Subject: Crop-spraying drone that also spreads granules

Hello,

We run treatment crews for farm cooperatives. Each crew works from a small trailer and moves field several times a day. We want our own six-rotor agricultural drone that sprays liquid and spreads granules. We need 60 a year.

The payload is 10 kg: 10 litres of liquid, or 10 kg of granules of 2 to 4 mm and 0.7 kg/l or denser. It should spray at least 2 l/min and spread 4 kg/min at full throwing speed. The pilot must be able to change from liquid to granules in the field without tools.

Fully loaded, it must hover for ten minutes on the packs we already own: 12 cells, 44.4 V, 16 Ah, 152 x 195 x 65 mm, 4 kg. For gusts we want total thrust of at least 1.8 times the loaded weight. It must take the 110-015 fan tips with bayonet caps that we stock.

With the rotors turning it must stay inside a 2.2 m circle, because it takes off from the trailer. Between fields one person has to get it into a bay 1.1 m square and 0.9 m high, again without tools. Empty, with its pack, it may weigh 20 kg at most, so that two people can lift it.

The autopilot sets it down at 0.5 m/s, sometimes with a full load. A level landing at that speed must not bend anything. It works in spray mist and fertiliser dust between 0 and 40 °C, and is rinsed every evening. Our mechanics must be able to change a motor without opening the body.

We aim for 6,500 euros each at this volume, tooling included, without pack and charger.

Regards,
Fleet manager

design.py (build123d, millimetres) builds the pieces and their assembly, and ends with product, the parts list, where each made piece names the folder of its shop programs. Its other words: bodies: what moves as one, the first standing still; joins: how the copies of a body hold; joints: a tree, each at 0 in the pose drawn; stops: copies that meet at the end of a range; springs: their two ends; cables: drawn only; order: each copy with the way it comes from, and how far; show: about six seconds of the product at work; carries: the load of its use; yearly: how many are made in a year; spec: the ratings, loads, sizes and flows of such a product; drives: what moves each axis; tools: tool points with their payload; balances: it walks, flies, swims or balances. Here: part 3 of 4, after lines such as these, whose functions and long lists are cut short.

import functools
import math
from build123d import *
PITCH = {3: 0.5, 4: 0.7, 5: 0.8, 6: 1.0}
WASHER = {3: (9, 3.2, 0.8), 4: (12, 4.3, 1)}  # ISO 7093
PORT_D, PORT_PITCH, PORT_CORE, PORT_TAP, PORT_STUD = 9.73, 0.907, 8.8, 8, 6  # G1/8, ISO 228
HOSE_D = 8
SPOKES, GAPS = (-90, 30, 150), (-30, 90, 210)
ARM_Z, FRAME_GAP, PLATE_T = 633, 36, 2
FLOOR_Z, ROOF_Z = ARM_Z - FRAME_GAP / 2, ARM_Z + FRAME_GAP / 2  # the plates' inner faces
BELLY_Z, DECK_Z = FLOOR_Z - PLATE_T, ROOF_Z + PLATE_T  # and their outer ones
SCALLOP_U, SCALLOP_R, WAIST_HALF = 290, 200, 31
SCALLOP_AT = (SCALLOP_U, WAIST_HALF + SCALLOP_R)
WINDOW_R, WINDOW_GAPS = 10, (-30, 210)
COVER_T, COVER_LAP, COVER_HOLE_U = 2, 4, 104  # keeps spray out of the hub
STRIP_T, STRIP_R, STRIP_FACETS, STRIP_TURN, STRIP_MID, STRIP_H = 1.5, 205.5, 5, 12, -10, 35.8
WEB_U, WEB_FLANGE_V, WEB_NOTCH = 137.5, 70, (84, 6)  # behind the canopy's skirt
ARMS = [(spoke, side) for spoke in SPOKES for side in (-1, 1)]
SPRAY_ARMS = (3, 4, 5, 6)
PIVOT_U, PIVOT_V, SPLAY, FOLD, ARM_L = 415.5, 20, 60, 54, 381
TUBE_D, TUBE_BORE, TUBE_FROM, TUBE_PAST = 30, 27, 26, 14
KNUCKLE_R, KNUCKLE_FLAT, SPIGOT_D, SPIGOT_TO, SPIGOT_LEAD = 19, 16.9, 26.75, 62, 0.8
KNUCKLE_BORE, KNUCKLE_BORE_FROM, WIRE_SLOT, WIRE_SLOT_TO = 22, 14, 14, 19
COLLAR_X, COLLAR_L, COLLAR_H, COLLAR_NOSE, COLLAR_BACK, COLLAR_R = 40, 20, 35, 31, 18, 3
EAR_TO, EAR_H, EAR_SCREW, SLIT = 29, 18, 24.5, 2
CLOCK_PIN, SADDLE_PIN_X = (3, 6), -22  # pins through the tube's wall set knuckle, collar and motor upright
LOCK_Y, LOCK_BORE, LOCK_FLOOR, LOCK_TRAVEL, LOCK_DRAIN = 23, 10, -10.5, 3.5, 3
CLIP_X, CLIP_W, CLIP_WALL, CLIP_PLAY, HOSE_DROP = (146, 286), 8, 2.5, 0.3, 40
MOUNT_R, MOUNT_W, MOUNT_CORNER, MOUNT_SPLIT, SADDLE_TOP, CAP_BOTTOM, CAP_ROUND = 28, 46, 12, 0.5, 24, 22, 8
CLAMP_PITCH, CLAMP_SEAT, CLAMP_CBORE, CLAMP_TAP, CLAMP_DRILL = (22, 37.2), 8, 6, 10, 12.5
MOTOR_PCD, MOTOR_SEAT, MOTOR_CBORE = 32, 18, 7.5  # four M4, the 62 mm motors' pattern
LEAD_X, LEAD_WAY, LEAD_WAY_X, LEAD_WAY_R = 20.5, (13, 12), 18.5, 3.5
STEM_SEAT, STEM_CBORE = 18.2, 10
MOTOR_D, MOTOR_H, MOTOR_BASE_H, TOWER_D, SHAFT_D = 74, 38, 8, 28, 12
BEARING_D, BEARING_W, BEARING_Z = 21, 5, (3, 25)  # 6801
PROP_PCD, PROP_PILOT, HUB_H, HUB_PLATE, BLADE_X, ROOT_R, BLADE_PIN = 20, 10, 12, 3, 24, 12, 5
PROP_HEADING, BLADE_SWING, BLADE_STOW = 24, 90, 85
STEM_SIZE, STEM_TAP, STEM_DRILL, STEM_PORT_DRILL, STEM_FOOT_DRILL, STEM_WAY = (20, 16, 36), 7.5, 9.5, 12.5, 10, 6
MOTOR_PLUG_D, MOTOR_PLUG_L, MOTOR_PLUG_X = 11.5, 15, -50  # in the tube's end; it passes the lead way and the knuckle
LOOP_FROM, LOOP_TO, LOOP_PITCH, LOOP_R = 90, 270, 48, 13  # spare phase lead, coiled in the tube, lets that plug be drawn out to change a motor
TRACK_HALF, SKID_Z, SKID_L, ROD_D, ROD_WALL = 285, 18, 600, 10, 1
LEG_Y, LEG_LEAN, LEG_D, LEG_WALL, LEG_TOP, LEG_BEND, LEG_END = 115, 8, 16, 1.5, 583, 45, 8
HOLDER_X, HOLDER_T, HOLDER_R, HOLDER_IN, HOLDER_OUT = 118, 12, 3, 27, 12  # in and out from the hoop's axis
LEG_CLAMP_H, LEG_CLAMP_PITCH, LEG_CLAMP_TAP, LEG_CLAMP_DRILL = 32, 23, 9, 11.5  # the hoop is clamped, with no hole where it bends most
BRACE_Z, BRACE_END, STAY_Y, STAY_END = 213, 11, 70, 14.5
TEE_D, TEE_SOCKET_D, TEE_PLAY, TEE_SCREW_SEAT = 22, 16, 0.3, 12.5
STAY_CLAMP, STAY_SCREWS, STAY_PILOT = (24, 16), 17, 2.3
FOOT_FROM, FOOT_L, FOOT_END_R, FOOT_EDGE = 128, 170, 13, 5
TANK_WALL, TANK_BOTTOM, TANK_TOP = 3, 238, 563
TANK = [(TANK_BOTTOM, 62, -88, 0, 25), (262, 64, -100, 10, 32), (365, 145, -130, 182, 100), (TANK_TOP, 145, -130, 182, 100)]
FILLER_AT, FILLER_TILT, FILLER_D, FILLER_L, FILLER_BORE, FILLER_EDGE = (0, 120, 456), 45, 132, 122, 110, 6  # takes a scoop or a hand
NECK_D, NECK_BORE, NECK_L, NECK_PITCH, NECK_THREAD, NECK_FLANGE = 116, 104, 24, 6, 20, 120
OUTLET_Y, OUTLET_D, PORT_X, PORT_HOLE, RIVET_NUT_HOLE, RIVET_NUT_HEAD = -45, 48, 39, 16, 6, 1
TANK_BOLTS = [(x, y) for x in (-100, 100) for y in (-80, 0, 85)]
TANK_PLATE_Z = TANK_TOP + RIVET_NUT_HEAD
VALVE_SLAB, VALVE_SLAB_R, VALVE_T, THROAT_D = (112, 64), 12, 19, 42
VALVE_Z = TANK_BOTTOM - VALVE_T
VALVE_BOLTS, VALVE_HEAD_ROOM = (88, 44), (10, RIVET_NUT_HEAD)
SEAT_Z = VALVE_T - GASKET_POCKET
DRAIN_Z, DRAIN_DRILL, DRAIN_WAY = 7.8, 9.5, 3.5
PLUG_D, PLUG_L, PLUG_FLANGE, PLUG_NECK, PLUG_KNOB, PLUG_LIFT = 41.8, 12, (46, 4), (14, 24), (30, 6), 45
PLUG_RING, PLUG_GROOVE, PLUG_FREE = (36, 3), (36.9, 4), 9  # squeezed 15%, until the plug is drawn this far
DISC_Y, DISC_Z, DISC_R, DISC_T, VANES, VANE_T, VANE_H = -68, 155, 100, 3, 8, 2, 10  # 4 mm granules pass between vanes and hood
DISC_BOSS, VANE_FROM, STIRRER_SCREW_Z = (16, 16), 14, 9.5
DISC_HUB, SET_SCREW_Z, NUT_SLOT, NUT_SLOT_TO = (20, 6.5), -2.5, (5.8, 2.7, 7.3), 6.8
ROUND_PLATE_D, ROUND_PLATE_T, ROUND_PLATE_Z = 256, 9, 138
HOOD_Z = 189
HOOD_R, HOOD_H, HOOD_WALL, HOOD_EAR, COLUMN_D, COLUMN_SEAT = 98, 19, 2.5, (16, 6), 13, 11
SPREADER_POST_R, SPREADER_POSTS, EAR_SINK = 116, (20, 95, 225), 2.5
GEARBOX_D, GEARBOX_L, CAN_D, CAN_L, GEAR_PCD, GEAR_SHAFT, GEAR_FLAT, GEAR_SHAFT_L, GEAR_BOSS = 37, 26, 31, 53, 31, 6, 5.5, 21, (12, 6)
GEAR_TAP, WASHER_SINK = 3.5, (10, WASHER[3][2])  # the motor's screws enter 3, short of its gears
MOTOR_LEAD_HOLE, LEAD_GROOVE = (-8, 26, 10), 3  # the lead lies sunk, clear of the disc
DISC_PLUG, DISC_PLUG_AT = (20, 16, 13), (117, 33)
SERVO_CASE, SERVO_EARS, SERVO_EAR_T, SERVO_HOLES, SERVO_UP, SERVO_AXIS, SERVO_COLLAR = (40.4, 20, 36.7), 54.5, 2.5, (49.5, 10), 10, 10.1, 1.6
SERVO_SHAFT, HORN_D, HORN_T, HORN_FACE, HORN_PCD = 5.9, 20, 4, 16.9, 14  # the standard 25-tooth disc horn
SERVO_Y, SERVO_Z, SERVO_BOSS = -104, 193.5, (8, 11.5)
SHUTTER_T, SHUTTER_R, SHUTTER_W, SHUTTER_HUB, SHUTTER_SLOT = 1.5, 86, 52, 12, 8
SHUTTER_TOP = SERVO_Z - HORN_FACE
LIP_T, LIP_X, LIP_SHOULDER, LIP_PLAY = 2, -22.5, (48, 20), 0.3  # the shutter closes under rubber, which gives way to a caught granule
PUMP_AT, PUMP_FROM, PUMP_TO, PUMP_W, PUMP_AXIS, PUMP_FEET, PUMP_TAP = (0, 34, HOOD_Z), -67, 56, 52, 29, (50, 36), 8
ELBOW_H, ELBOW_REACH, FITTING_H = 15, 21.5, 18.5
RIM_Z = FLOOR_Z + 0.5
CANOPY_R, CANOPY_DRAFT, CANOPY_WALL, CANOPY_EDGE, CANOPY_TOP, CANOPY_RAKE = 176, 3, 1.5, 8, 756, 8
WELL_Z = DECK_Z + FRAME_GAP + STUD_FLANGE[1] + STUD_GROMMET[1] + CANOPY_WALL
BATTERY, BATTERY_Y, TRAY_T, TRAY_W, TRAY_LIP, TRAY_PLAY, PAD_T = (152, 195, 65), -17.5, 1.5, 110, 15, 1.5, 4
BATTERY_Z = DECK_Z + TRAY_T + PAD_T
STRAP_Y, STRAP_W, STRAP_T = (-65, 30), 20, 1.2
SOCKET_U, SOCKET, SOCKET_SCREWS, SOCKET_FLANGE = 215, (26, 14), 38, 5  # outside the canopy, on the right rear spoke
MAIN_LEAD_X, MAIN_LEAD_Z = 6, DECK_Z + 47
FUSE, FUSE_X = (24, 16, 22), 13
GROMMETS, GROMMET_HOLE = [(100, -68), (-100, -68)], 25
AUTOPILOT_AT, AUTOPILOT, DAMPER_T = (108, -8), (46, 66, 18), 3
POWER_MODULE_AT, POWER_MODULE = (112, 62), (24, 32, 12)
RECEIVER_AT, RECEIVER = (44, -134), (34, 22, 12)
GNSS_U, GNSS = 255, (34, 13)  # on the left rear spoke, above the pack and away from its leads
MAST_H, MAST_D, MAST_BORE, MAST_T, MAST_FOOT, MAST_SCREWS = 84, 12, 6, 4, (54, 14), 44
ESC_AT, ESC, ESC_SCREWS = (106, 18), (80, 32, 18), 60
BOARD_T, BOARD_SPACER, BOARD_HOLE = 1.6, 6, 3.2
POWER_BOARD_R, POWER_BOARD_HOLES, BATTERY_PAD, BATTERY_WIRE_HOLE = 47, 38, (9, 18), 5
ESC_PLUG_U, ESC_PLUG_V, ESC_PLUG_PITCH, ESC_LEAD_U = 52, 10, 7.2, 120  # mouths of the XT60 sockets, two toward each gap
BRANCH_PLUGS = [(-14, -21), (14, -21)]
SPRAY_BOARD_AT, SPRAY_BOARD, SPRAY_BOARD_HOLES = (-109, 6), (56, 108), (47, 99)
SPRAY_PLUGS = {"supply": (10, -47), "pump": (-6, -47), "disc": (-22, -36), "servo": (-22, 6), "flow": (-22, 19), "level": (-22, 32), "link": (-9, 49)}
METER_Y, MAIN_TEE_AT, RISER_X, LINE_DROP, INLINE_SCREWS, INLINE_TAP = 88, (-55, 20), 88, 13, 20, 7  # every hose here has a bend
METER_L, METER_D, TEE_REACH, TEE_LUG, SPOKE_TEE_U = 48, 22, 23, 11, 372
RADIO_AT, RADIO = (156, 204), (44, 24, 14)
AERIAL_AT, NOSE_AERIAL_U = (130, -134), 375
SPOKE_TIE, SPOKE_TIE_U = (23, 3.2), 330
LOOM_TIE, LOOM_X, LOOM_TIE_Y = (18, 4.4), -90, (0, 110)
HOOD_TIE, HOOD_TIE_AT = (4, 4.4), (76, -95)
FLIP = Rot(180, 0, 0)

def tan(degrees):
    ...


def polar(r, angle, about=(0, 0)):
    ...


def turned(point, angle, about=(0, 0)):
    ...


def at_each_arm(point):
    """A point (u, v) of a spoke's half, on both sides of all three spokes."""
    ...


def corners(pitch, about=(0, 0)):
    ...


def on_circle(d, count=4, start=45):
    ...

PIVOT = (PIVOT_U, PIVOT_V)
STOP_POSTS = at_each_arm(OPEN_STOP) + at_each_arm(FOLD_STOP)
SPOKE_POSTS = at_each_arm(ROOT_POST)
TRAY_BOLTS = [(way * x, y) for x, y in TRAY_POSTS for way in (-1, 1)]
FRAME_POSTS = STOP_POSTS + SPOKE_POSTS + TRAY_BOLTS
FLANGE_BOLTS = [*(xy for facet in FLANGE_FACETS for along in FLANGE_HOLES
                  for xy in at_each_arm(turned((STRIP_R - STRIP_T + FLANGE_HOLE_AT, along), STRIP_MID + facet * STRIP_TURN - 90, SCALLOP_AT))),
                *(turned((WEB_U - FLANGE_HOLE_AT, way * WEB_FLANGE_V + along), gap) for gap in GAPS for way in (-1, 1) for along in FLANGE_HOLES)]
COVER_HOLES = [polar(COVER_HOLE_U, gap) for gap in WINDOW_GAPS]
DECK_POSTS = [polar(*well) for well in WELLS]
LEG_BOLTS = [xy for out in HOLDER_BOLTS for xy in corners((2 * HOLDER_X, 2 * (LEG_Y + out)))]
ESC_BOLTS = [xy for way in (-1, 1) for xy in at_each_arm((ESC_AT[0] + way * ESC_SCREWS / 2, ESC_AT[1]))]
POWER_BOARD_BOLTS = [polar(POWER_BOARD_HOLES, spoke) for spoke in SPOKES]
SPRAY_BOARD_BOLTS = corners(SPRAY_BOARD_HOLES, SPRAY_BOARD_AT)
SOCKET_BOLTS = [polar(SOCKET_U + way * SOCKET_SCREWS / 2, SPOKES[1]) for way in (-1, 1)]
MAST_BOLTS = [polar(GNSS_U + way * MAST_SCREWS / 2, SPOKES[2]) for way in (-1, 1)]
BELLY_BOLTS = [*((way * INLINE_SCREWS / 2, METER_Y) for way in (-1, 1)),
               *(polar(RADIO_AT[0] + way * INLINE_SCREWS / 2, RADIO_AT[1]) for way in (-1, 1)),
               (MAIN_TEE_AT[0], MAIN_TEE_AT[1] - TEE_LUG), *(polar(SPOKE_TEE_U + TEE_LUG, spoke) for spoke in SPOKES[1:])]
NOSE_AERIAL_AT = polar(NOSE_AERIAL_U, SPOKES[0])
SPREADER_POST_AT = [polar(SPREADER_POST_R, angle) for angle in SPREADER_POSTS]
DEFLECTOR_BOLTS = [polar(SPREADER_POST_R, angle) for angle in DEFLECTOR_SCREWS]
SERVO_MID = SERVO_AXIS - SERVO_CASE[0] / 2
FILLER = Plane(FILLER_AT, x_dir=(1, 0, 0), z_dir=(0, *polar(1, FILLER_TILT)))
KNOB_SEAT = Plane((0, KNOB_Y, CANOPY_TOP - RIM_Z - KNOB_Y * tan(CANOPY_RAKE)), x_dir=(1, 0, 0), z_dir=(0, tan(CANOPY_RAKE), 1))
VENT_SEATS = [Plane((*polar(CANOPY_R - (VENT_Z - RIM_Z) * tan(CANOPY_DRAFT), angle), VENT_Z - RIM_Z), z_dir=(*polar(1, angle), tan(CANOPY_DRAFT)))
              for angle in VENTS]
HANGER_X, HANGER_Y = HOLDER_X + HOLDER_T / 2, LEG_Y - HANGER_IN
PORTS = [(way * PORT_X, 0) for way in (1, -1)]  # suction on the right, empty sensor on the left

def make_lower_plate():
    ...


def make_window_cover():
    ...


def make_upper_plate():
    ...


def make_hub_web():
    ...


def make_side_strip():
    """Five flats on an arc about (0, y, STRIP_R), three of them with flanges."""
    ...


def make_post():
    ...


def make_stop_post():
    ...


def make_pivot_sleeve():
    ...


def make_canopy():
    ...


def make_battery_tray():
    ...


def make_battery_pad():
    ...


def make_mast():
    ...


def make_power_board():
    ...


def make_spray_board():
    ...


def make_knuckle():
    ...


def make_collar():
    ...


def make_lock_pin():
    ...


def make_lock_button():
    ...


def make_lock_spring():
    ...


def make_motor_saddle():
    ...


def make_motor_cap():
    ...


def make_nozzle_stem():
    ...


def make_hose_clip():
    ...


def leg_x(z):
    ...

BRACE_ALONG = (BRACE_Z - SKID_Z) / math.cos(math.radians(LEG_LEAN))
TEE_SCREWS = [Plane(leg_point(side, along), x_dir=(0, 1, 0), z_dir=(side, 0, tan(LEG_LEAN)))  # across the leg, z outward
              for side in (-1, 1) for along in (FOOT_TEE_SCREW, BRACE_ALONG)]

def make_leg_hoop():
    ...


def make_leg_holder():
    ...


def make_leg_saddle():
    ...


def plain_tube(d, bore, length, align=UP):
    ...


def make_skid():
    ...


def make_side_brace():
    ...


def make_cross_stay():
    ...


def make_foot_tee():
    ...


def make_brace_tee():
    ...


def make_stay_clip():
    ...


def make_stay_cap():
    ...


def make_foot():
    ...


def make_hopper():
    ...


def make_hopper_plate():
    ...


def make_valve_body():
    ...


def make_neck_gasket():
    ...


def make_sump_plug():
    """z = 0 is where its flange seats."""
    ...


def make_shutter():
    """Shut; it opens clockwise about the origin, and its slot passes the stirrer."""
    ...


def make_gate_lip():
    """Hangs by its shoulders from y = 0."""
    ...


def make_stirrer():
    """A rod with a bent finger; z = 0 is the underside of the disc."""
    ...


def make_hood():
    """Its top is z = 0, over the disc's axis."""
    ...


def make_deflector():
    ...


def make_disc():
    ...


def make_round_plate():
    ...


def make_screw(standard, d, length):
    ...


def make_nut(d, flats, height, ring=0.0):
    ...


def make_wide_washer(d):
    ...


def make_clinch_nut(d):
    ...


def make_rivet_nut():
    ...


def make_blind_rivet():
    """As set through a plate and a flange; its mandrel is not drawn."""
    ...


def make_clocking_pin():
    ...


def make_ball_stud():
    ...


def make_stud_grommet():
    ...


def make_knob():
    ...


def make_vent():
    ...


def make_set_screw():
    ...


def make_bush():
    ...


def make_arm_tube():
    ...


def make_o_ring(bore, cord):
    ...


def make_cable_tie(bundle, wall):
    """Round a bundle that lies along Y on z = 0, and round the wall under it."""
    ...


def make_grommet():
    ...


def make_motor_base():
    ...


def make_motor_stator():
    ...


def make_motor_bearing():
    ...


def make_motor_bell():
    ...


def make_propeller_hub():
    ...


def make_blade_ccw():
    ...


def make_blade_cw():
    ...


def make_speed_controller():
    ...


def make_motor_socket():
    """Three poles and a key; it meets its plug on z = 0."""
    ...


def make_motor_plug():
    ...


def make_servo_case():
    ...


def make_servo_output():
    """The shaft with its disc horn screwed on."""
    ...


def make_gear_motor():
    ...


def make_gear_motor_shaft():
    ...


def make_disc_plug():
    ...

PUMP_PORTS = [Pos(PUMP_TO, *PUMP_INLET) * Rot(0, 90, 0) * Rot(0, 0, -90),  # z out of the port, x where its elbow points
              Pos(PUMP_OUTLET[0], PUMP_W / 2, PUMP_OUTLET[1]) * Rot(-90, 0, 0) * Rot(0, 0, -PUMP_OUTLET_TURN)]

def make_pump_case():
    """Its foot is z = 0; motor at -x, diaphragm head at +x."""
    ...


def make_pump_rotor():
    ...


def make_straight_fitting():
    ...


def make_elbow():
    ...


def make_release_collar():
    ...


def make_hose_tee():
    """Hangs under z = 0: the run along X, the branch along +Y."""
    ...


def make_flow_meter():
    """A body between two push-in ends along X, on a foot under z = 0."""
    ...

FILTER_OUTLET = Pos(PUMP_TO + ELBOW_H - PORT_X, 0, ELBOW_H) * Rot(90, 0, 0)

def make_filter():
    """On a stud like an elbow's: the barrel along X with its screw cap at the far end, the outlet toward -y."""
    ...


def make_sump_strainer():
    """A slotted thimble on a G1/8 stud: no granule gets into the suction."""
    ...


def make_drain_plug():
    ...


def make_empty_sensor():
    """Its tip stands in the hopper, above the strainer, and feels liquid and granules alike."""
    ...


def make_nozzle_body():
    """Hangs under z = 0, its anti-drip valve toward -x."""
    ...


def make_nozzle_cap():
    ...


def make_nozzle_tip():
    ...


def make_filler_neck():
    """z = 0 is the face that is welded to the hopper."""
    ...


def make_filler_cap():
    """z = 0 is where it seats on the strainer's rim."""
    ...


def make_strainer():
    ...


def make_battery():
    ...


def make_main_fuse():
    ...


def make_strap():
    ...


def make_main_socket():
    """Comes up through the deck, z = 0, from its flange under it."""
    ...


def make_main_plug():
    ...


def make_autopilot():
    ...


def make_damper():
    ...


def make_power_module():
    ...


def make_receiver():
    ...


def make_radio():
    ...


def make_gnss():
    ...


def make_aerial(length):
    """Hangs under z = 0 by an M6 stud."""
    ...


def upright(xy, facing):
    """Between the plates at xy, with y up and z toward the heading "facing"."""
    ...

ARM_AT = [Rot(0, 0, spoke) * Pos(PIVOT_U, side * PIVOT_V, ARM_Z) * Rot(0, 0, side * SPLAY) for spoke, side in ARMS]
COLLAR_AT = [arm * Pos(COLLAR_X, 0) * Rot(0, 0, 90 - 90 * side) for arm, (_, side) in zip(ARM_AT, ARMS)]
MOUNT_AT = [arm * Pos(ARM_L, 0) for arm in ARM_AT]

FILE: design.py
MOTOR_AT = [mount * Pos(0, 0, SADDLE_TOP) for mount in MOUNT_AT]
PROP_TURN = [PROP_HEADING - spoke - side * SPLAY for spoke, side in ARMS]
ROTOR_AT = [motor * Rot(0, 0, turn) for motor, turn in zip(MOTOR_AT, PROP_TURN)]
HUB_AT = [rotor * Pos(0, 0, MOTOR_H) for rotor in ROTOR_AT]
BLADE_AT = [[hub * Rot(0, 0, way) * Pos(BLADE_X, 0, HUB_H / 2) for way in (0, 180)] for hub in HUB_AT]
STEM_AT = [MOUNT_AT[k - 1] * Pos(0, 0, -CAP_BOTTOM) for k in SPRAY_ARMS]
NOZZLE_AT = [stem * Pos(0, 0, -STEM_SIZE[2]) for stem in STEM_AT]
TIP_AT = [Pos(nozzle.position) * Rot(0, 0, 90) for nozzle in NOZZLE_AT]  # every fan lies across the track
FITTING_AT = [stem * Pos(-STEM_SIZE[0] / 2, 0, CAP_BOTTOM - HOSE_DROP) * Rot(0, -90, 0) for stem in STEM_AT]
MOTOR_PLUG_AT = [mount * Pos(MOTOR_PLUG_X, 0, (MOTOR_PLUG_D - TUBE_BORE) / 2) * Rot(0, 90, 0) for mount in MOUNT_AT]
CLOCK_PIN_AT = [arm * Pos(x, 0, z) for arm in ARM_AT for x, z in ((COLLAR_X, COLLAR_H / 2 - CLOCK_PIN[1]), (ARM_L + SADDLE_PIN_X, TUBE_BORE / 2))]
STRIP_AT = [upright(xy, spoke + side * (STRIP_MID + 90)) for xy, (spoke, side) in zip(at_each_arm(polar(STRIP_R, STRIP_MID - 90, SCALLOP_AT)), ARMS)]
WEB_AT = [upright(polar(WEB_U - STRIP_T, gap), gap) for gap in GAPS]
LEGS = [(side, end) for side in (-1, 1) for end in (-1, 1)]
LEG_AT = [Pos(side * TRACK_HALF, end * LEG_Y, SKID_Z) * Rot(0, -side * LEG_LEAN, 0) * Rot(0, 0, 90 + 90 * end) for side, end in LEGS]
HOLDER_AT = [Pos(side * HOLDER_X, end * LEG_Y, LEG_TOP) * Rot(0, 0, end * 90) * Rot(90, 0, 0) for side, end in LEGS]
SADDLE_SCREW_AT = [holder * Pos(HOLDER_OUT, way * LEG_CLAMP_PITCH / 2) * Rot(0, 90, 0) for holder in HOLDER_AT for way in (-1, 1)]
HANGER_AT = [Pos(side * (HANGER_X + PLATE_T), end * HANGER_Y, LEG_TOP) * Rot(0, side * 90, 0) for side, end in LEGS]
TEE_SCREW_AT = [Pos(0, end * LEG_Y) * plane.location for plane in TEE_SCREWS for end in (-1, 1)]
STAY_CLIP_AT = [Pos(side * leg_x(BRACE_Z), STAY_Y, BRACE_Z) * Rot(0, 0, 90 + 90 * side) for side in (-1, 1)]
VALVE_AT, SPREADER_AT = Pos(0, OUTLET_Y, VALVE_Z), Pos(0, DISC_Y)

SERVO_AT, SHUTTER_AT = Pos(0, SERVO_Y, SERVO_Z) * Rot(0, 180, 0), Pos(0, SERVO_Y, SHUTTER_TOP - SHUTTER_T)
PLUG_AT, FILTER_AT, SENSOR_AT = VALVE_AT * Pos(0, 0, SEAT_Z), *(VALVE_AT * Pos(x, y) * FLIP for x, y in PORTS)
KNOB_AT, VENT_AT = Pos(0, 0, RIM_Z) * KNOB_SEAT.location, [Pos(0, 0, RIM_Z) * seat.location for seat in VENT_SEATS]
SOCKET_AT, MAST_AT = (Rot(0, 0, spoke) * Pos(u, 0, DECK_Z) for spoke, u in zip(SPOKES[1:], (SOCKET_U, GNSS_U)))
FILLER_MOUTH = FILLER.offset(FILLER_L).location
ELBOW_AT = [Pos(*PUMP_AT) * port for port in PUMP_PORTS]
ELBOW_MOUTH = [elbow * Pos(ELBOW_REACH, 0, ELBOW_H) * Rot(0, 90, 0) for elbow in ELBOW_AT]
TEE_AT = [Pos(*MAIN_TEE_AT, BELLY_Z), *(Rot(0, 0, spoke) * Pos(SPOKE_TEE_U, 0, BELLY_Z) * Rot(0, 0, 90) for spoke in SPOKES[1:])]
RADIO_PLACE = Rot(0, 0, RADIO_AT[1]) * Pos(RADIO_AT[0], 0, BELLY_Z) * FLIP
AERIALS = [Pos(*AERIAL_AT, TANK_PLATE_Z), Pos(*NOSE_AERIAL_AT, BELLY_Z)]
POWER_BOARD_TOP, SPRAY_BOARD_TOP = (z + BOARD_SPACER + BOARD_T for z in (FLOOR_Z, DECK_Z))
ROUND_PLATE_TOP = ROUND_PLATE_Z + ROUND_PLATE_T


def set_out(piece, spots, z, turn=Rot(0, 0, 0), base=Pos(0, 0, 0)):
    return [base * Pos(x, y, z) * turn * piece for x, y in spots]


def put_at(piece, places, shift=Pos(0, 0, 0)):
    return [place * shift * piece for place in places]


if __name__ == "__main__":
    post, bush, clinch_3, rivet_nut, release = make_post(), make_bush(), make_clinch_nut(3), make_rivet_nut(), make_release_collar()
    bearing, clip, board_spacer, blade_cw = make_motor_bearing(), make_hose_clip(), plain_tube(6, 3.2, BOARD_SPACER), make_blade_cw()
    washer, grommet = make_wide_washer(4), make_grommet()
    ALONG_X, ALONG_Y = Rot(0, 90, 0), Rot(90, 0, 0)
    assembly = Compound(children=[
        Pos(0, 0, BELLY_Z) * make_lower_plate(),  # Lower plate-1
        Pos(0, 0, ROOF_Z) * make_upper_plate(),  # Upper plate-1
        *put_at(make_side_strip(), STRIP_AT),  # Side strip
        *put_at(make_hub_web(), WEB_AT),  # Hub web
        *set_out(make_blind_rivet(), FLANGE_BOLTS, BELLY_Z, FLIP),  # Flange rivet
        *set_out(make_clinch_nut(4), FLANGE_BOLTS, ROOF_Z - STRIP_T, FLIP),  # Flange nut
        *set_out(make_screw("ISO7380", 4, 8), FLANGE_BOLTS, DECK_Z),  # Flange screw
        *put_at(make_window_cover(), [Rot(0, 0, gap) for gap in WINDOW_GAPS], Pos(0, 0, BELLY_Z - COVER_T)),  # Window cover
        *set_out(make_stop_post(), STOP_POSTS, FLOOR_Z),  # Stop post
        *set_out(post, SPOKE_POSTS + TRAY_BOLTS, FLOOR_Z),  # Post
        *set_out(post, DECK_POSTS, DECK_Z),  # Post
        *set_out(post, SPREADER_POST_AT, ROUND_PLATE_TOP, base=SPREADER_AT),  # Post
        *set_out(make_screw("ISO7380", 4, 10), FRAME_POSTS, BELLY_Z, FLIP),  # Post screw
        *set_out(make_screw("ISO7380", 4, 10), STOP_POSTS + SPOKE_POSTS, DECK_Z),  # Post screw
        *set_out(make_screw("ISO7380", 4, 10), TRAY_BOLTS, DECK_Z + TRAY_T),  # Post screw
        *set_out(make_screw("ISO7380", 4, 10), DECK_POSTS, ROOF_Z, FLIP),  # Post screw
        *set_out(make_screw("ISO7380", 4, 10), SPREADER_POST_AT, HOOD_Z - EAR_SINK, base=SPREADER_AT),  # Post screw
        *set_out(make_pivot_sleeve(), at_each_arm(PIVOT), FLOOR_Z),  # Pivot sleeve
        *set_out(make_screw("ISO7380", 5, 12), at_each_arm(PIVOT), BELLY_Z, FLIP),  # Pivot screw
        *set_out(make_screw("ISO7380", 5, 12), at_each_arm(PIVOT), DECK_Z),  # Pivot screw
        Pos(0, 0, RIM_Z) * make_canopy(),  # Canopy-1
        *set_out(make_ball_stud(), DECK_POSTS, DECK_Z + FRAME_GAP),  # Canopy stud
        *set_out(make_stud_grommet(), DECK_POSTS, WELL_Z),  # Canopy grommet
        *put_at(make_vent(), VENT_AT),  # Canopy vent
        KNOB_AT * make_knob(),  # Canopy knob-1
        KNOB_AT * Pos(0, 0, -CANOPY_WALL) * FLIP * washer,  # Washer-1
        KNOB_AT * Pos(0, 0, -CANOPY_WALL - WASHER[4][2]) * FLIP * make_screw("ISO7380", 4, 8),  # Canopy screw-1

        *put_at(make_knuckle(), ARM_AT),  # Knuckle
        *[arm * turn * Pos(0, 0, KNUCKLE_FLAT) * bush for arm in ARM_AT for turn in (Rot(0, 0, 0), FLIP)],  # Bush
        *put_at(make_arm_tube(), ARM_AT, Pos(TUBE_FROM, 0) * ALONG_X),  # Arm tube
        *put_at(make_collar(), COLLAR_AT),  # Collar
        *put_at(make_screw("ISO4762", 4, 25), COLLAR_AT, Pos(0, EAR_SCREW, -EAR_H / 2) * FLIP),  # Collar screw
        *put_at(make_nut(4, 7, 3.2, 1.8), COLLAR_AT, Pos(0, EAR_SCREW, EAR_H / 2)),  # Collar nut
        *put_at(make_lock_pin(), COLLAR_AT, Pos(0, -LOCK_Y)),  # Lock pin
        *put_at(make_lock_button(), COLLAR_AT, Pos(0, -LOCK_Y)),  # Lock button
        *put_at(make_lock_spring(), COLLAR_AT, Pos(0, -LOCK_Y, LOCK_FLOOR)),  # Lock spring
        *put_at(make_clocking_pin(), CLOCK_PIN_AT),  # Clocking pin
        *put_at(make_motor_socket(), MOTOR_PLUG_AT),  # Motor socket
        *put_at(make_motor_plug(), MOTOR_PLUG_AT),  # Motor plug
        *put_at(make_motor_saddle(), MOUNT_AT),  # Motor saddle
        *put_at(make_motor_cap(), MOUNT_AT),  # Motor cap
        *[s for mount in MOUNT_AT for s in set_out(make_screw("ISO4762", 3, 16), corners(CLAMP_PITCH), -CLAMP_SEAT, FLIP, mount)],  # Clamp screw
        *[s for mount in MOUNT_AT for s in set_out(make_screw("ISO4762", 4, 12), on_circle(MOTOR_PCD), MOTOR_SEAT, FLIP, mount)],  # Motor screw
        *put_at(make_motor_base(), MOTOR_AT),  # Motor base
        *put_at(make_motor_stator(), MOTOR_AT),  # Motor stator
        *[motor * Pos(0, 0, z) * bearing for motor in MOTOR_AT for z in BEARING_Z],  # Motor bearing
        *put_at(make_motor_bell(), ROTOR_AT),  # Motor bell
        *put_at(make_propeller_hub(), HUB_AT[1::2]),  # Propeller hub CCW
        *put_at(make_propeller_hub(), HUB_AT[0::2]),  # Propeller hub CW
        *[place * make_blade_ccw() for pair in BLADE_AT[1::2] for place in pair],  # Blade CCW
        *[place * blade_cw for pair in BLADE_AT[0::2] for place in pair],  # Blade CW
        *[s for hub in HUB_AT for s in set_out(make_screw("ISO4762", 3, 16), on_circle(PROP_PCD), HUB_H, base=hub)],  # Propeller screw

        *put_at(make_nozzle_stem(), STEM_AT),  # Nozzle stem
        *put_at(make_screw("ISO7380", 5, 10), STEM_AT, Pos(0, 0, CAP_BOTTOM - STEM_SEAT)),  # Stem screw
        *put_at(make_nozzle_body(), NOZZLE_AT),  # Nozzle body
        *put_at(make_nozzle_cap(), NOZZLE_AT),  # Nozzle cap
        *put_at(make_nozzle_tip(), TIP_AT),  # Nozzle tip
        *put_at(make_straight_fitting(), FITTING_AT),  # Hose fitting
        *put_at(release, FITTING_AT, Pos(0, 0, FITTING_H)),  # Fitting collar
        *[ARM_AT[k - 1] * Pos(x, 0) * clip for k in SPRAY_ARMS for x in CLIP_X],  # Hose clip

        *put_at(make_leg_hoop(), [Rot(0, 0, way) * Pos(0, -LEG_Y) for way in (0, 180)]),  # Leg hoop
        *put_at(make_leg_holder(), HOLDER_AT),  # Leg holder
        *put_at(make_leg_saddle(), HOLDER_AT),  # Leg saddle
        *set_out(make_screw("ISO7380", 4, 12), LEG_BOLTS, FLOOR_Z),  # Leg bolt
        *put_at(make_screw("ISO4762", 4, 20), SADDLE_SCREW_AT),  # Saddle screw
        *put_at(make_screw("ISO4762", 5, 12), HANGER_AT),  # Hanger screw
        *put_at(make_foot_tee(), LEG_AT),  # Foot tee
        *put_at(make_brace_tee(), LEG_AT, Pos(0, 0, BRACE_ALONG)),  # Brace tee
        *put_at(make_screw("ISO7380", 3, 30), TEE_SCREW_AT, Pos(0, 0, TEE_SCREW_SEAT)),  # Tee screw
        *put_at(make_nut(3, 5.5, 2.4, 1.6), TEE_SCREW_AT, Pos(0, 0, -TEE_SCREW_SEAT) * FLIP),  # Tee nut
        *set_out(make_skid(), [(side * TRACK_HALF, 0) for side in (-1, 1)], SKID_Z, ALONG_Y),  # Skid
        *set_out(make_side_brace(), [(side * leg_x(BRACE_Z), 0) for side in (-1, 1)], BRACE_Z, ALONG_Y),  # Side brace
        Pos(0, STAY_Y, BRACE_Z) * ALONG_X * make_cross_stay(),  # Cross stay-1
        *put_at(make_stay_clip(), STAY_CLIP_AT),  # Stay clip
        *put_at(make_stay_cap(), STAY_CLIP_AT),  # Stay cap
        *[clamp * Pos(way * STAY_SCREWS / 2, 0, TEE_SOCKET_D / 2) * make_screw("TAPPING", 2.9, 16) for clamp in STAY_CLIP_AT for way in (-1, 1)],  # Stay screw
        *set_out(make_foot(), [(side * TRACK_HALF, end * (FOOT_FROM + FOOT_L / 2)) for side, end in LEGS], SKID_Z, ALONG_Y),  # Foot

        make_hopper(),  # Hopper-1
        Pos(0, 0, TANK_PLATE_Z) * make_hopper_plate(),  # Hopper plate-1
        *set_out(rivet_nut, TANK_BOLTS, TANK_TOP),  # Rivet nut
        *set_out(rivet_nut, corners(VALVE_BOLTS), VALVE_T, FLIP, VALVE_AT),  # Rivet nut
        *set_out(make_screw("ISO4762", 4, 16), TANK_BOLTS, TANK_PLATE_Z + PLATE_T),  # Hopper screw
        FILLER_MOUTH * make_filler_neck(),  # Filler neck-1
        FILLER_MOUTH * Pos(0, 0, NECK_L) * make_strainer(),  # Strainer-1
        FILLER_MOUTH * Pos(0, 0, NECK_L + 1.5) * make_filler_cap(),  # Filler cap-1

        VALVE_AT * make_valve_body(),  # Valve body-1
        PLUG_AT * make_neck_gasket(),  # Neck gasket-1
        PLUG_AT * make_sump_plug(),  # Sump plug-1
        PLUG_AT * Pos(0, 0, -PLUG_L / 2) * make_o_ring(*PLUG_RING),  # Plug ring-1
        PLUG_AT * Pos(PORT_X, 0) * make_sump_strainer(),  # Sump strainer-1
        FILTER_AT * make_filter(),  # Filter-1
        SENSOR_AT * make_empty_sensor(),  # Empty sensor-1
        VALVE_AT * Pos(VALVE_SLAB[0] / 2, 0, DRAIN_Z) * ALONG_X * make_drain_plug(),  # Drain plug-1
        *set_out(make_screw("ISO4762", 4, 50), corners(VALVE_BOLTS, (0, OUTLET_Y)), HOOD_Z + COLUMN_SEAT, FLIP),  # Valve screw
        SHUTTER_AT * make_shutter(),  # Shutter-1
        *set_out(make_screw("ISO7380", 3, 5), on_circle(HORN_PCD), 0, FLIP, SHUTTER_AT),  # Shutter screw
        VALVE_AT * Pos(LIP_X - LIP_T, 0) * Rot(0, 0, 90) * ALONG_Y * make_gate_lip(),  # Gate lip-1
        SPREADER_AT * Pos(0, 0, DISC_Z) * make_stirrer(),  # Stirrer-1
        SPREADER_AT * Pos(0, DISC_BOSS[0] / 2 - 1, DISC_Z + STIRRER_SCREW_Z) * Rot(-90, 0, 0) * make_screw("ISO7380", 3, 12),  # Stirrer screw-1
        SERVO_AT * make_servo_case(),  # Servo case-1
        SERVO_AT * make_servo_output(),  # Servo output-1
        *set_out(make_screw("TAPPING", 3.5, 13), corners(SERVO_HOLES, (SERVO_MID, 0)), 0, FLIP, SERVO_AT),  # Servo screw
        SPREADER_AT * Pos(0, 0, HOOD_Z) * make_hood(),  # Hood-1
        SPREADER_AT * Pos(0, 0, ROUND_PLATE_Z) * make_round_plate(),  # Round plate-1
        *set_out(washer, SPREADER_POST_AT + DEFLECTOR_BOLTS, ROUND_PLATE_Z, FLIP, SPREADER_AT),  # Washer
        *set_out(make_screw("ISO7380", 4, 16), SPREADER_POST_AT, ROUND_PLATE_Z - WASHER[4][2], FLIP, SPREADER_AT),  # Round plate screw
        SPREADER_AT * Pos(0, 0, ROUND_PLATE_TOP) * make_deflector(),  # Deflector-1
        *set_out(make_screw("TAPPING", 3.5, 19), DEFLECTOR_BOLTS, ROUND_PLATE_Z - WASHER[4][2], FLIP, SPREADER_AT),  # Deflector screw
        SPREADER_AT * Pos(0, 0, ROUND_PLATE_Z) * make_gear_motor(),  # Disc motor-1
        SPREADER_AT * Pos(0, 0, ROUND_PLATE_Z) * make_gear_motor_shaft(),  # Disc motor shaft-1
        *set_out(make_wide_washer(3), on_circle(GEAR_PCD, 3, -90), ROUND_PLATE_TOP - WASHER_SINK[1], base=SPREADER_AT),  # Small washer
        *set_out(make_screw("ISO7380", 3, 12), on_circle(GEAR_PCD, 3, -90), ROUND_PLATE_TOP, base=SPREADER_AT),  # Disc motor screw
        SPREADER_AT * Rot(0, 0, DISC_PLUG_AT[1]) * Pos(DISC_PLUG_AT[0], 0, ROUND_PLATE_TOP) * make_disc_plug(),  # Disc plug-1
        SPREADER_AT * Pos(0, 0, DISC_Z) * make_disc(),  # Disc-1
        SPREADER_AT * Pos(0, NUT_SLOT_TO, DISC_Z + SET_SCREW_Z) * ALONG_X * ALONG_Y * make_nut(3, 5.5, 2.4),  # Disc nut-1
        SPREADER_AT * Pos(0, GEAR_FLAT - GEAR_SHAFT / 2 + 6, DISC_Z + SET_SCREW_Z) * Rot(-90, 0, 0) * make_set_screw(),  # Set screw-1

        Pos(*PUMP_AT) * make_pump_case(),  # Pump case-1
        Pos(*PUMP_AT) * make_pump_rotor(),  # Pump rotor-1
        *set_out(make_screw("ISO7380", 3, 10), corners(PUMP_FEET), -3, FLIP, Pos(*PUMP_AT)),  # Pump screw
        *put_at(make_elbow(), ELBOW_AT),  # Elbow
        *put_at(release, ELBOW_MOUTH),  # Elbow collar
        Pos(0, METER_Y, BELLY_Z) * make_flow_meter(),  # Flow meter-1
        *put_at(make_hose_tee(), TEE_AT),  # Hose tee

        *put_at(make_speed_controller(), [Rot(0, 0, spoke) * Pos(ESC_AT[0], side * ESC_AT[1], FLOOR_Z) for spoke, side in ARMS]),  # Speed controller
        *set_out(make_screw("ISO7380", 3, 6), ESC_BOLTS, BELLY_Z, FLIP),  # Unit screw
        *set_out(make_screw("ISO7380", 3, 8), BELLY_BOLTS, FLOOR_Z),  # Belly screw
        Pos(0, 0, FLOOR_Z + BOARD_SPACER) * make_power_board(),  # Power board-1
        Pos(*SPRAY_BOARD_AT, DECK_Z + BOARD_SPACER) * make_spray_board(),  # Spray board-1
        *set_out(board_spacer, POWER_BOARD_BOLTS, FLOOR_Z),  # Board spacer
        *set_out(board_spacer, SPRAY_BOARD_BOLTS, DECK_Z),  # Board spacer
        *set_out(make_screw("ISO7380", 3, 12), POWER_BOARD_BOLTS, POWER_BOARD_TOP),  # Board screw
        *set_out(make_screw("ISO7380", 3, 12), SPRAY_BOARD_BOLTS, SPRAY_BOARD_TOP),  # Board screw
        *set_out(clinch_3, POWER_BOARD_BOLTS, BELLY_Z, FLIP),  # Clinch nut
        *set_out(clinch_3, SPRAY_BOARD_BOLTS + MAST_BOLTS, ROOF_Z, FLIP),  # Clinch nut
        Pos(0, BATTERY_Y, DECK_Z) * make_battery_tray(),  # Battery tray-1
        Pos(0, BATTERY_Y, DECK_Z + TRAY_T) * make_battery_pad(),  # Battery pad-1
        *set_out(make_screw("ISO7380", 3, 6), SOCKET_BOLTS, DECK_Z),  # Deck screw
        Pos(0, BATTERY_Y, BATTERY_Z) * make_battery(),  # Battery-1
        Pos(FUSE_X, BATTERY_Y + BATTERY[1] / 2, MAIN_LEAD_Z) * make_main_fuse(),  # Main fuse-1
        *set_out(make_strap(), [(0, y) for y in STRAP_Y], (ROOF_Z + BATTERY_Z + BATTERY[2]) / 2),  # Battery strap
        SOCKET_AT * make_main_socket(),  # Main socket-1
        SOCKET_AT * make_main_plug(),  # Main plug-1
        *set_out(grommet, GROMMETS, DECK_Z),  # Grommet
        *set_out(grommet, COVER_HOLES, BELLY_Z - COVER_T, FLIP),  # Grommet
        Pos(*AUTOPILOT_AT, DECK_Z) * make_damper(),  # Damping pad-1
        Pos(*AUTOPILOT_AT, DECK_Z + DAMPER_T) * make_autopilot(),  # Autopilot-1
        Pos(*POWER_MODULE_AT, DECK_Z) * make_power_module(),  # Power module-1
        Pos(*RECEIVER_AT, DECK_Z) * make_receiver(),  # Receiver-1
        MAST_AT * make_mast(),  # Mast-1
        *set_out(make_screw("ISO7380", 3, 10), MAST_BOLTS, DECK_Z + MAST_T),  # Mast screw
        *set_out(make_screw("ISO7380", 3, 10), [(0, way * INLINE_SCREWS / 2) for way in (-1, 1)], MAST_H - MAST_T, FLIP, MAST_AT),  # Mast screw
        MAST_AT * Pos(0, 0, MAST_H) * make_gnss(),  # Satellite receiver-1
        RADIO_PLACE * make_radio(),  # Telemetry radio-1
        AERIALS[0] * make_aerial(60),  # Long aerial-1
        AERIALS[1] * make_aerial(26),  # Short aerial-1
        *put_at(make_nut(6, 10, 3.2), AERIALS, Pos(0, 0, PLATE_T)),  # Aerial nut
        *put_at(make_cable_tie(SPOKE_TIE, PLATE_T), [Rot(0, 0, spoke) * Pos(SPOKE_TIE_U, 0, FLOOR_Z) for spoke in SPOKES], Rot(0, 0, 90)),  # Spoke tie
        *set_out(make_cable_tie(LOOM_TIE, PLATE_T), [(LOOM_X, y) for y in LOOM_TIE_Y], BELLY_Z, FLIP),  # Loom tie
        Pos(*HOOD_TIE_AT, HOOD_Z) * make_cable_tie(HOOD_TIE, HOOD_WALL),  # Hood tie-1
    ])


# ---------------------------------------------------------------- cables and hoses

def spot(place, x=0, y=0, z=0):
    return list((place * Pos(x, y, z)).position)


def heading(place, x=0, y=0, z=0):
    return list((place * Pos(x, y, z)).position - place.position)


def run(body, points, radius):
    """Straights between the points on one body, each corner rounded."""
    points = [Vector(*p) for p in points]
    stations = [(points[0], points[1] - points[0])]
    for k, (a, b, c) in enumerate(zip(points, points[1:], points[2:])):
        before, after = b - a, c - b
        room = min(before.length / (1 if k == 0 else 2), after.length / (1 if k == len(points) - 3 else 2))
        back = min(radius * tan(before.get_angle(after) / 2), room)
        stations += [(b - before.normalized() * back, before), (b + after.normalized() * back, after)]
    stations.append((points[-1], points[-1] - points[-2]))
    kept = [s for k, s in enumerate(stations) if k == 0 or (s[0] - stations[k - 1][0]).length > 0.05]
    return [[body, [round(v, 2) for v in p], [round(v, 3) for v in way.normalized()]] for p, way in kept]


def cable(d, finish, *points, then=()):
    """On the frame; then: (body, points) where it goes on along an arm."""
    return {"d": d, "finish": finish, "through": run("frame", points, 4 * d) + (run(*then, 3.3 * d) if then else [])}

def drive_cables():
    cables = []
    for way, colour, fuse in ((1, "red rubber", FUSE[1]), (-1, "black rubber", 0)):
        def on_socket(u, z):
            return spot(SOCKET_AT, u - SOCKET_U, -way * 3.2, z)
        x, rear, pad = way * MAIN_LEAD_X, BATTERY_Y + BATTERY[1] / 2 + fuse, (way * BATTERY_PAD[0], BATTERY_PAD[1])
        behind, inner, under = 121 - way * 3.2, SOCKET_U - SOCKET[0] / 2, -12.5
        cables.append(cable(6, colour, (x, rear, MAIN_LEAD_Z), (x, behind, MAIN_LEAD_Z), (70, behind, DECK_Z + 22), (102, behind - 12, DECK_Z + 19),
                            on_socket(160, 9), on_socket(inner, 9)))
        cables.append(cable(6, colour, on_socket(inner, under), on_socket(70, under), (*pad, DECK_Z + under + 2), (*pad, POWER_BOARD_TOP)))
    esc_in, esc_out, plug_z = ESC_AT[0] - ESC[0] / 2, ESC_AT[0] + ESC[0] / 2, POWER_BOARD_TOP + 4
    for k, ((spoke, side), arm, plug) in enumerate(zip(ARMS, ARM_AT, MOTOR_PLUG_AT), 1):
        def on_spoke(u, v, z):
            return (*turned((u, side * v), spoke), z)
        for pole, colour in ((side, "red rubber"), (-side, "black rubber")):
            apart = pole * ESC_PLUG_PITCH / 2
            mouth, bend = (turned((u, apart - ESC_PLUG_V), SPLAY) for u in (ESC_PLUG_U, 82 + apart / 2))
            cables.append(cable(4, colour, on_spoke(*mouth, plug_z), on_spoke(*bend, plug_z), on_spoke(ESC_LEAD_U + apart, bend[1], plug_z),
                                on_spoke(ESC_LEAD_U + apart, ESC_AT[1] + ESC[1] / 2, plug_z)))
        for n in (-1, 0, 1):
            step, lane, flat = 3.5 * n, 6.5 + 3.3 * n, FLOOR_Z + SPOKE_TIE[1] / 2
            loop = [spot(arm, x, *polar(LOOP_R, 120 * n + 360 * (x - LOOP_FROM) / LOOP_PITCH)) for x in range(LOOP_FROM, LOOP_TO + 1, LOOP_PITCH // 4)]
            cables.append(cable(3.2, "black rubber", on_spoke(esc_out, ESC_AT[1], FLOOR_Z + 8 + step),
                                on_spoke(175, ESC_AT[1], FLOOR_Z + 8 + step), on_spoke(225, lane, flat + 3), on_spoke(SCALLOP_U, lane, flat + 3),
                                on_spoke(SPOKE_TIE_U - 10, lane, flat), on_spoke(SPOKE_TIE_U + 15, lane, flat),
                                on_spoke(376, 18, ARM_Z + step), on_spoke(388, 24, ARM_Z + step),
                                then=(f"arm {k}", [spot(arm, WIRE_SLOT_TO + 2, side * 3, step), spot(arm, 50, 0, step), spot(arm, SPIGOT_TO, 0, step),
                                                   *loop, spot(plug, 0, step, -2 * MOTOR_PLUG_L), spot(plug, 0, step, -MOTOR_PLUG_L)])))
            cables.append({"d": 3.2, "finish": "black rubber",
                           "through": run(f"arm {k}", [spot(plug, 0, step, MOTOR_PLUG_L - 7), spot(plug, 0, step, MOTOR_PLUG_L + 7), spot(arm, ARM_L, step, 3),
                                                       spot(arm, ARM_L + LEAD_X, step, 3), spot(arm, ARM_L + LEAD_X, step, SADDLE_TOP)], 10.5)})
        x, y = polar(5.5, 60 * k, GROMMETS[0])
        socket = (AUTOPILOT_AT[0] - 19 + 3 * k, AUTOPILOT_AT[1] - AUTOPILOT[1] / 2 + 1, AUTOPILOT_Z)
        cables.append(cable(2, "white plastic", on_spoke(esc_in, 27, FLOOR_Z + 11), on_spoke(50, 27, FLOOR_Z + 13), on_spoke(32, 12, ARM_Z + 5),
                            (*polar(70, GAPS[0]), ARM_Z + 3 + k / 2), (x, y, ARM_Z + 3 + k / 2),
                            (x, y, AUTOPILOT_Z), socket))
    return cables


def control_cables():
    (rx, ry), (lx, ly), (ax, ay) = GROMMETS[0], GROMMETS[1], AUTOPILOT_AT
    front, rear, z = ay - AUTOPILOT[1] / 2 + 1, ay + AUTOPILOT[1] / 2 - 1, AUTOPILOT_Z
    (right_x, right_y), (cover_x, cover_y) = COVER_HOLES
    receiver, low = (RECEIVER_AT[0] + RECEIVER[0] / 2 - 1, RECEIVER_AT[1]), DECK_Z + 6
    power_x, power_y = POWER_MODULE_AT
    under, loom_z, behind = BELLY_Z - 6, BELLY_Z - LOOM_TIE[1] / 2, TANK[-1][3]

    def from_board(name, x, y):
        """Up out of a plug of the spray board, and over to (x, y)."""
        px, py = (a + b for a, b in zip(SPRAY_BOARD_AT, SPRAY_PLUGS[name]))
        return (px, py, SPRAY_BOARD_TOP), (px, py, SPRAY_BOARD_TOP + 22), (x, y, SPRAY_BOARD_TOP + 22)

    def into_loom(name, dx, dy, lane):
        """Down through the grommets of deck and cover, to the first tie."""
        x, y, below = lx + dx, ly + dy, (cover_x + dx, cover_y + dy)
        return (*from_board(name, x, y), (x, y, ROOF_Z - 8), (*below, FLOOR_Z + 6), (*below, under - 14),
                (LOOM_X + lane, LOOM_TIE_Y[0] - 24, under - 6), (LOOM_X + lane, LOOM_TIE_Y[0] - 6, loom_z))

    def down_the_hopper(name, dx, dy, lane):
        x = LOOM_X + lane
        return (*into_loom(name, dx, dy, lane), (x, behind, loom_z), (x, behind, 358), (lane - 50, 85, 290))

    disc_plug, lead_hole = polar(*DISC_PLUG_AT, (0, DISC_Y)), polar(3.5, 200, (MOTOR_LEAD_HOLE[0], DISC_Y + MOTOR_LEAD_HOLE[1]))
    groove_z, hood_z = ROUND_PLATE_TOP - LEAD_GROOVE / 2, HOOD_Z + HOOD_TIE[1] / 2
    rim = [(*polar(HOOD_R + 3, angle, (0, DISC_Y)), HOOD_Z + rise) for angle, rise in ((-92, 4), (-90, -15), (-72, -15), (-58, -13), (-48, 6))]
    servo_lead = [*down_the_hopper("servo", -5, 0, 2.8), (-20, 82, HOOD_Z + 8), (52, 66, hood_z), (HOOD_TIE_AT[0], 40, hood_z),
                  (HOOD_TIE_AT[0], HOOD_TIE_AT[1] - 15, hood_z), *rim[::-1], (-22, SERVO_Y - 16, HOOD_Z + 8), (-22, SERVO_Y - 6, SERVO_Z + 22)]
    return [
        cable(4, "black rubber", (*BRANCH_PLUGS[0], POWER_BOARD_TOP), (*BRANCH_PLUGS[0], ARM_Z + 7),
              (lx + 5, ly, ARM_Z + 4), *from_board("supply", lx + 5, ly)[::-1]),
        cable(3, "black rubber", (*BRANCH_PLUGS[1], POWER_BOARD_TOP), (*BRANCH_PLUGS[1], ARM_Z + 8), (rx, ry, ARM_Z + 8),
              (rx, ry, DECK_Z + 12), (ax + 30, ry + 14, low), (ax + 30, power_y - 32, low),
              (power_x + 4, power_y - 28, low), (power_x + 4, power_y - POWER_MODULE[1] / 2 + 1, low)),
        cable(2.5, "black plastic", (power_x - 4, power_y - POWER_MODULE[1] / 2 + 1, low),
              (power_x - 4, power_y - 23, low), (power_x - 4, rear + 7, z), (power_x - 4, rear, z)),
        cable(2.5, "black plastic", (ax - 16, rear, z), (ax - 16, rear + 20, z), (84, 70, z), (82, 93, z), (-70, 93, z), *from_board("link", -90, 60)[::-1]),
        cable(2.5, "black plastic", spot(MAST_AT, z=MAST_H), spot(MAST_AT, z=-12), (0, 0, ROOF_Z - 7), (rx - 4, ry + 3, ARM_Z + 9),
              (rx - 4, ry + 3, z), (ax + 12, -56, z), (ax + 12, front, z)),
        cable(2.5, "black plastic", (receiver[0], receiver[1] + 4, low), (80, receiver[1] + 4, low), (92, -100, z), (ax + 16, -66, z), (ax + 16, front, z)),
        cable(2, "black plastic", spot(RADIO_PLACE, 1 - RADIO[0] / 2, 0, RADIO[2] / 2), spot(RADIO_PLACE, -35, 0, RADIO[2] / 2 + 2),
              (cover_x - 6, cover_y + 3, under - 4), (cover_x - 6, cover_y + 3, ARM_Z + 10), (rx - 3, ry - 2, ARM_Z + 10),
              (rx - 3, ry - 2, z), (ax + 6, -56, z), (ax + 6, front, z)),
        cable(1.8, "black plastic", (receiver[0], receiver[1], low), (82, receiver[1], low), (90, -104, low + 4),
              (rx + 2, ry - 3, low + 4), (rx + 2, ry - 3, ROOF_Z - 8), (right_x, right_y, FLOOR_Z + 6), (right_x, right_y, under - 6),
              (HANGER_X + 16, -70, under - 6), (*AERIAL_AT, under - 6), spot(AERIALS[0], z=7)),
        cable(1.8, "black plastic", (receiver[0], receiver[1] - 4, low), (84, receiver[1] - 4, low), (92, -104, low + 2), (rx + 3, ry + 1, low + 2),
              (rx + 3, ry + 1, ARM_Z + 5), (0, -140, ARM_Z + 5), (9, -SCALLOP_U, ARM_Z + 5), (*NOSE_AERIAL_AT, ARM_Z + 5), spot(AERIALS[1], z=7)),
        cable(2.5, "black plastic", *into_loom("flow", 1, 6, 6.8), (LOOM_X + 6.8, LOOM_TIE_Y[0] + 45, loom_z), (-20, 50, loom_z),
              (0, METER_Y - 28, BELLY_Z - LINE_DROP), (0, METER_Y - METER_D / 2, BELLY_Z - LINE_DROP)),
        cable(4, "black rubber", *down_the_hopper("pump", 2, -4, -1.4), (-48, 85, HOOD_Z + PUMP_AXIS + 16),
              (-48, PUMP_AT[1] + 16.3, HOOD_Z + PUMP_AXIS + 16.3)),
        cable(2.5, "black plastic", *down_the_hopper("level", -3, 4, -7.5), (-82, 10, 250),
              spot(SENSOR_AT, -45, 0, 9), spot(SENSOR_AT, -5, 0, 9)),
        cable(2.5, "black plastic", *down_the_hopper("disc", -3, -5, -4.8), (-24, 86, HOOD_Z + 8), (55, 70, hood_z), (HOOD_TIE_AT[0] + 5, 42, hood_z),
              (*disc_plug, hood_z), (*disc_plug, ROUND_PLATE_TOP + DISC_PLUG[2])),
        cable(2.5, "black plastic", (*disc_plug, ROUND_PLATE_TOP + 2), (*disc_plug, groove_z), (*lead_hole, groove_z), (*lead_hole, ROUND_PLATE_Z - 62),
              (*polar(CAN_D / 2, 108, (0, DISC_Y)), ROUND_PLATE_Z - 72)),
        *(cable(d, colour, *[Vector(point) + (shift / 2, 0, shift) for point in servo_lead], (-SERVO_AXIS, SERVO_Y - 6, SERVO_Z + 22 + shift))
          for d, colour, shift in ((2.2, "red plastic", 0), (1.4, "black plastic", 1.4), (1.4, "white plastic", -1.4))),
    ]


def hoses():
    z = BELLY_Z - LINE_DROP
    meter, (tee_x, tee_y), into_tee, rear = METER_L / 2 - 10, MAIN_TEE_AT, TEE_REACH - 10, TANK[-1][3] + 2
    lines = [cable(HOSE_D, "clear", spot(FILTER_AT * FILTER_OUTLET, z=ELBOW_REACH - 12), spot(ELBOW_MOUTH[0], z=-12)),  # the pump slides on along it
             cable(HOSE_D, "clear", spot(ELBOW_MOUTH[1], z=-12), spot(ELBOW_MOUTH[1], z=36), (20, 130, 315), (RISER_X, rear, 360),
                   (RISER_X, rear, z), (RISER_X, METER_Y, z), (meter, METER_Y, z)),
             cable(HOSE_D, "clear", (-meter, METER_Y, z), (tee_x, METER_Y, z), (tee_x, tee_y + into_tee, z))]
    for way, spoke, tee in zip((1, -1), SPOKES[1:], TEE_AT[1:]):
        lines.append(cable(HOSE_D, "clear", (tee_x + way * into_tee, tee_y, z), (tee_x + way * 60, tee_y, z),
                           (*polar(165, spoke), z), spot(tee, 0, into_tee, -LINE_DROP)))
    for k, fitting in zip(SPRAY_ARMS, FITTING_AT):
        tee, side = TEE_AT[(k - 1) // 2], ARMS[k - 1][1]
        lines.append(cable(HOSE_D, "clear", spot(tee, side * (TEE_REACH - 10), 0, -LINE_DROP), spot(tee, side * (TEE_REACH + 4), 0, -LINE_DROP),
                           then=(f"arm {k}", [spot(ARM_AT[k - 1], CLIP_X[0] - 12, 0, -HOSE_DROP), spot(fitting, z=7)])))
    return lines


AUTOPILOT_Z = DECK_Z + DAMPER_T + AUTOPILOT[2] / 2


# ---------------------------------------------------------------- product

def names(piece, first, last=None):
    return [f"{piece}-{n}" for n in range(first, (last or first) + 1)]


def share(piece, k, each):
    """The copies that belong to the kth arm."""
    return names(piece, each * (k - 1) + 1, each * k)


def hand(k):
    """Each rotor turns the way its arm folds, so that its reaction presses the arm on its open stop."""
    return "CW" if k % 2 else "CCW"


def propeller(k):
    return [f"Propeller hub {hand(k)}-{(k + 1) // 2}", *share(f"Blade {hand(k)}", (k + 1) // 2, 2)]


def parked(k):
    """The rotor's angle with its hub square to the arm."""
    return (90 - PROP_TURN[k - 1]) * ARMS[k - 1][1] % 360


def stowed(k):
    """The propeller with both blades folded back along the arm."""
    return {f"rotor {k}": parked(k), f"blade {k}a": BLADE_STOW, f"blade {k}b": -BLADE_STOW}


def nozzle_number(k):
    return SPRAY_ARMS.index(k) + 1


def arm_copies(k):
    copies = [f"{piece}-{k}" for piece in ("Knuckle", "Arm tube", "Collar", "Collar screw", "Collar nut", "Lock spring",
                                           "Motor saddle", "Motor cap", "Motor base", "Motor stator", "Motor socket", "Motor plug")]
    copies += share("Clocking pin", k, 2) + share("Bush", k, 2) + share("Motor bearing", k, 2) + share("Clamp screw", k, 4) + share("Motor screw", k, 4)
    if k in SPRAY_ARMS:
        n = nozzle_number(k)
        copies += [f"{piece}-{n}" for piece in ("Nozzle stem", "Stem screw", "Nozzle body", "Nozzle cap", "Nozzle tip",
                                                "Hose fitting", "Fitting collar")] + share("Hose clip", n, 2)
    return copies


def made(name, material, finish, **more):
    return {name: {"folder": name.lower().replace(" ", "_"), "material": material, "finish": finish, **more}}


def bought(name, sold_as, material=None, finish="stainless steel", grams=None, **more):
    return {name: {"bought": sold_as, "finish": finish, **({"material": material, "grams": grams} if material else {}), **more}}


def thread(d, start, end, male=False, pitch=None):
    return {"male": male, "d": d, "pitch": pitch or PITCH.get(d, PORT_PITCH), "from": list(start), "to": list(end)}


def tapped(d, spots, start, end):
    return [thread(d, (x, y, start), (x, y, end)) for x, y in spots]


def put(copies, way, travel):
    return {"put": [copies] if isinstance(copies, str) else copies, "from": list(way), "travel": travel}


def threaded(copies):
    return {"put": copies, "in_place": "threaded"}


def group(name, first, *steps):
    return {"group": name, "steps": [{"put": [first] if isinstance(first, str) else first}, *steps]}


ABOVE, BELOW, FRONT, REAR, RIGHT, LEFT = (0, 0, 1), (0, 0, -1), (0, -1, 0), (0, 1, 0), (1, 0, 0), (-1, 0, 0)
SIX = range(1, len(ARMS) + 1)
ALU, BLACK, GREY = "aluminium 6061-T6", "black anodised", "dark grey anodised"
MOTOR = "brushless outrunner motor 6215, 170 KV, 50 V, 45 A peak"
PUMP = "brushless motor with diaphragm pump head, bypass valve and controller, 48 V 60 W, 5 l/min, 3.5 bar, IP67"
SERVO = "hobby servo standard 60 g, metal case, waterproof, digital, with disc horn, 180 deg, 2 N m, 5 V"
GEAR_MOTOR = "gear motor 37 mm, long can, central shaft, 12 V 12 W, 1000 rpm, 0.08 N m"
NOZZLE = "anti-drip spray nozzle G1/8 with round-seat bayonet cap and flat fan tip 110-015"
FITTING, ELBOW = "acetal push-in connector for liquids, G1/8 to 8 mm hose", "acetal push-in swivel elbow for liquids, G1/8 to 8 mm hose"
MOTOR_PLUG = "keyed in-line motor connector, 3 poles, 60 A"
STUD = [thread(PORT_D, (0, 0, 0), (0, 0, -PORT_STUD), male=True)]  # each G1/8 stud comes with a seal under its hexagon
FOOT_SCREWS = [(-INLINE_SCREWS / 2, 0), (INLINE_SCREWS / 2, 0)]

PIECES = {
    **made("Lower plate", ALU, GREY), **made("Upper plate", ALU, GREY), **made("Stop post", ALU, BLACK),
    **made("Side strip", "aluminium 5052-H32", BLACK), **made("Post", ALU, BLACK), **made("Pivot sleeve", "stainless steel 303", "stainless steel"),
    **made("Hub web", "aluminium 5052-H32", BLACK), **made("Window cover", "ABS", "black plastic"), **made("Mast", "PA12", "black plastic"),
    **made("Lock button", ALU, "red anodised"),
    **made("Canopy", "ASA", "white plastic"), **made("Battery tray", "aluminium 5052-H32", "aluminium"), **made("Battery pad", "rubber EPDM", "black rubber"),
    **made("Knuckle", ALU, "aluminium"), **made("Collar", ALU, BLACK), **made("Lock pin", "stainless steel 303", "stainless steel"),
    **made("Lock spring", "stainless steel 304", "stainless steel"), **made("Motor saddle", ALU, BLACK), **made("Motor cap", ALU, BLACK),
    **made("Nozzle stem", ALU, BLACK), **made("Hose clip", "PA12", "black plastic"),
    **made("Leg hoop", ALU, "polished aluminium"),  # bent in T4, then aged to T6
    **made("Leg holder", ALU, "aluminium"), **made("Leg saddle", ALU, "aluminium"),
    **made("Skid", "aluminium 7075-T6", "aluminium"), **made("Side brace", ALU, BLACK), **made("Cross stay", ALU, BLACK),
    **made("Foot tee", "PA12", "black plastic"), **made("Brace tee", "PA12", "black plastic"),
    **made("Stay clip", "PA12", "black plastic"), **made("Stay cap", "PA12", "black plastic"), **made("Foot", "foam", "black rubber"),
    **made("Hopper", "HDPE", "#dcdfd0 plastic"),
    **made("Hopper plate", ALU, GREY),
    **made("Valve body", "acetal (POM)", "black plastic"), **made("Sump plug", "acetal (POM)", "white plastic"),
    **made("Shutter", "stainless steel 304", "stainless steel"), **made("Stirrer", "stainless steel 304", "stainless steel"),
    **made("Gate lip", "rubber EPDM", "black rubber"),
    **made("Neck gasket", "foam", "black rubber"),  # closed-cell EPDM sponge
    **made("Hood", "PA12", "black plastic"), **made("Deflector", "PA12", "black plastic"),
    **made("Disc", "PA12", "white plastic"), **made("Round plate", "plywood", "maple"),
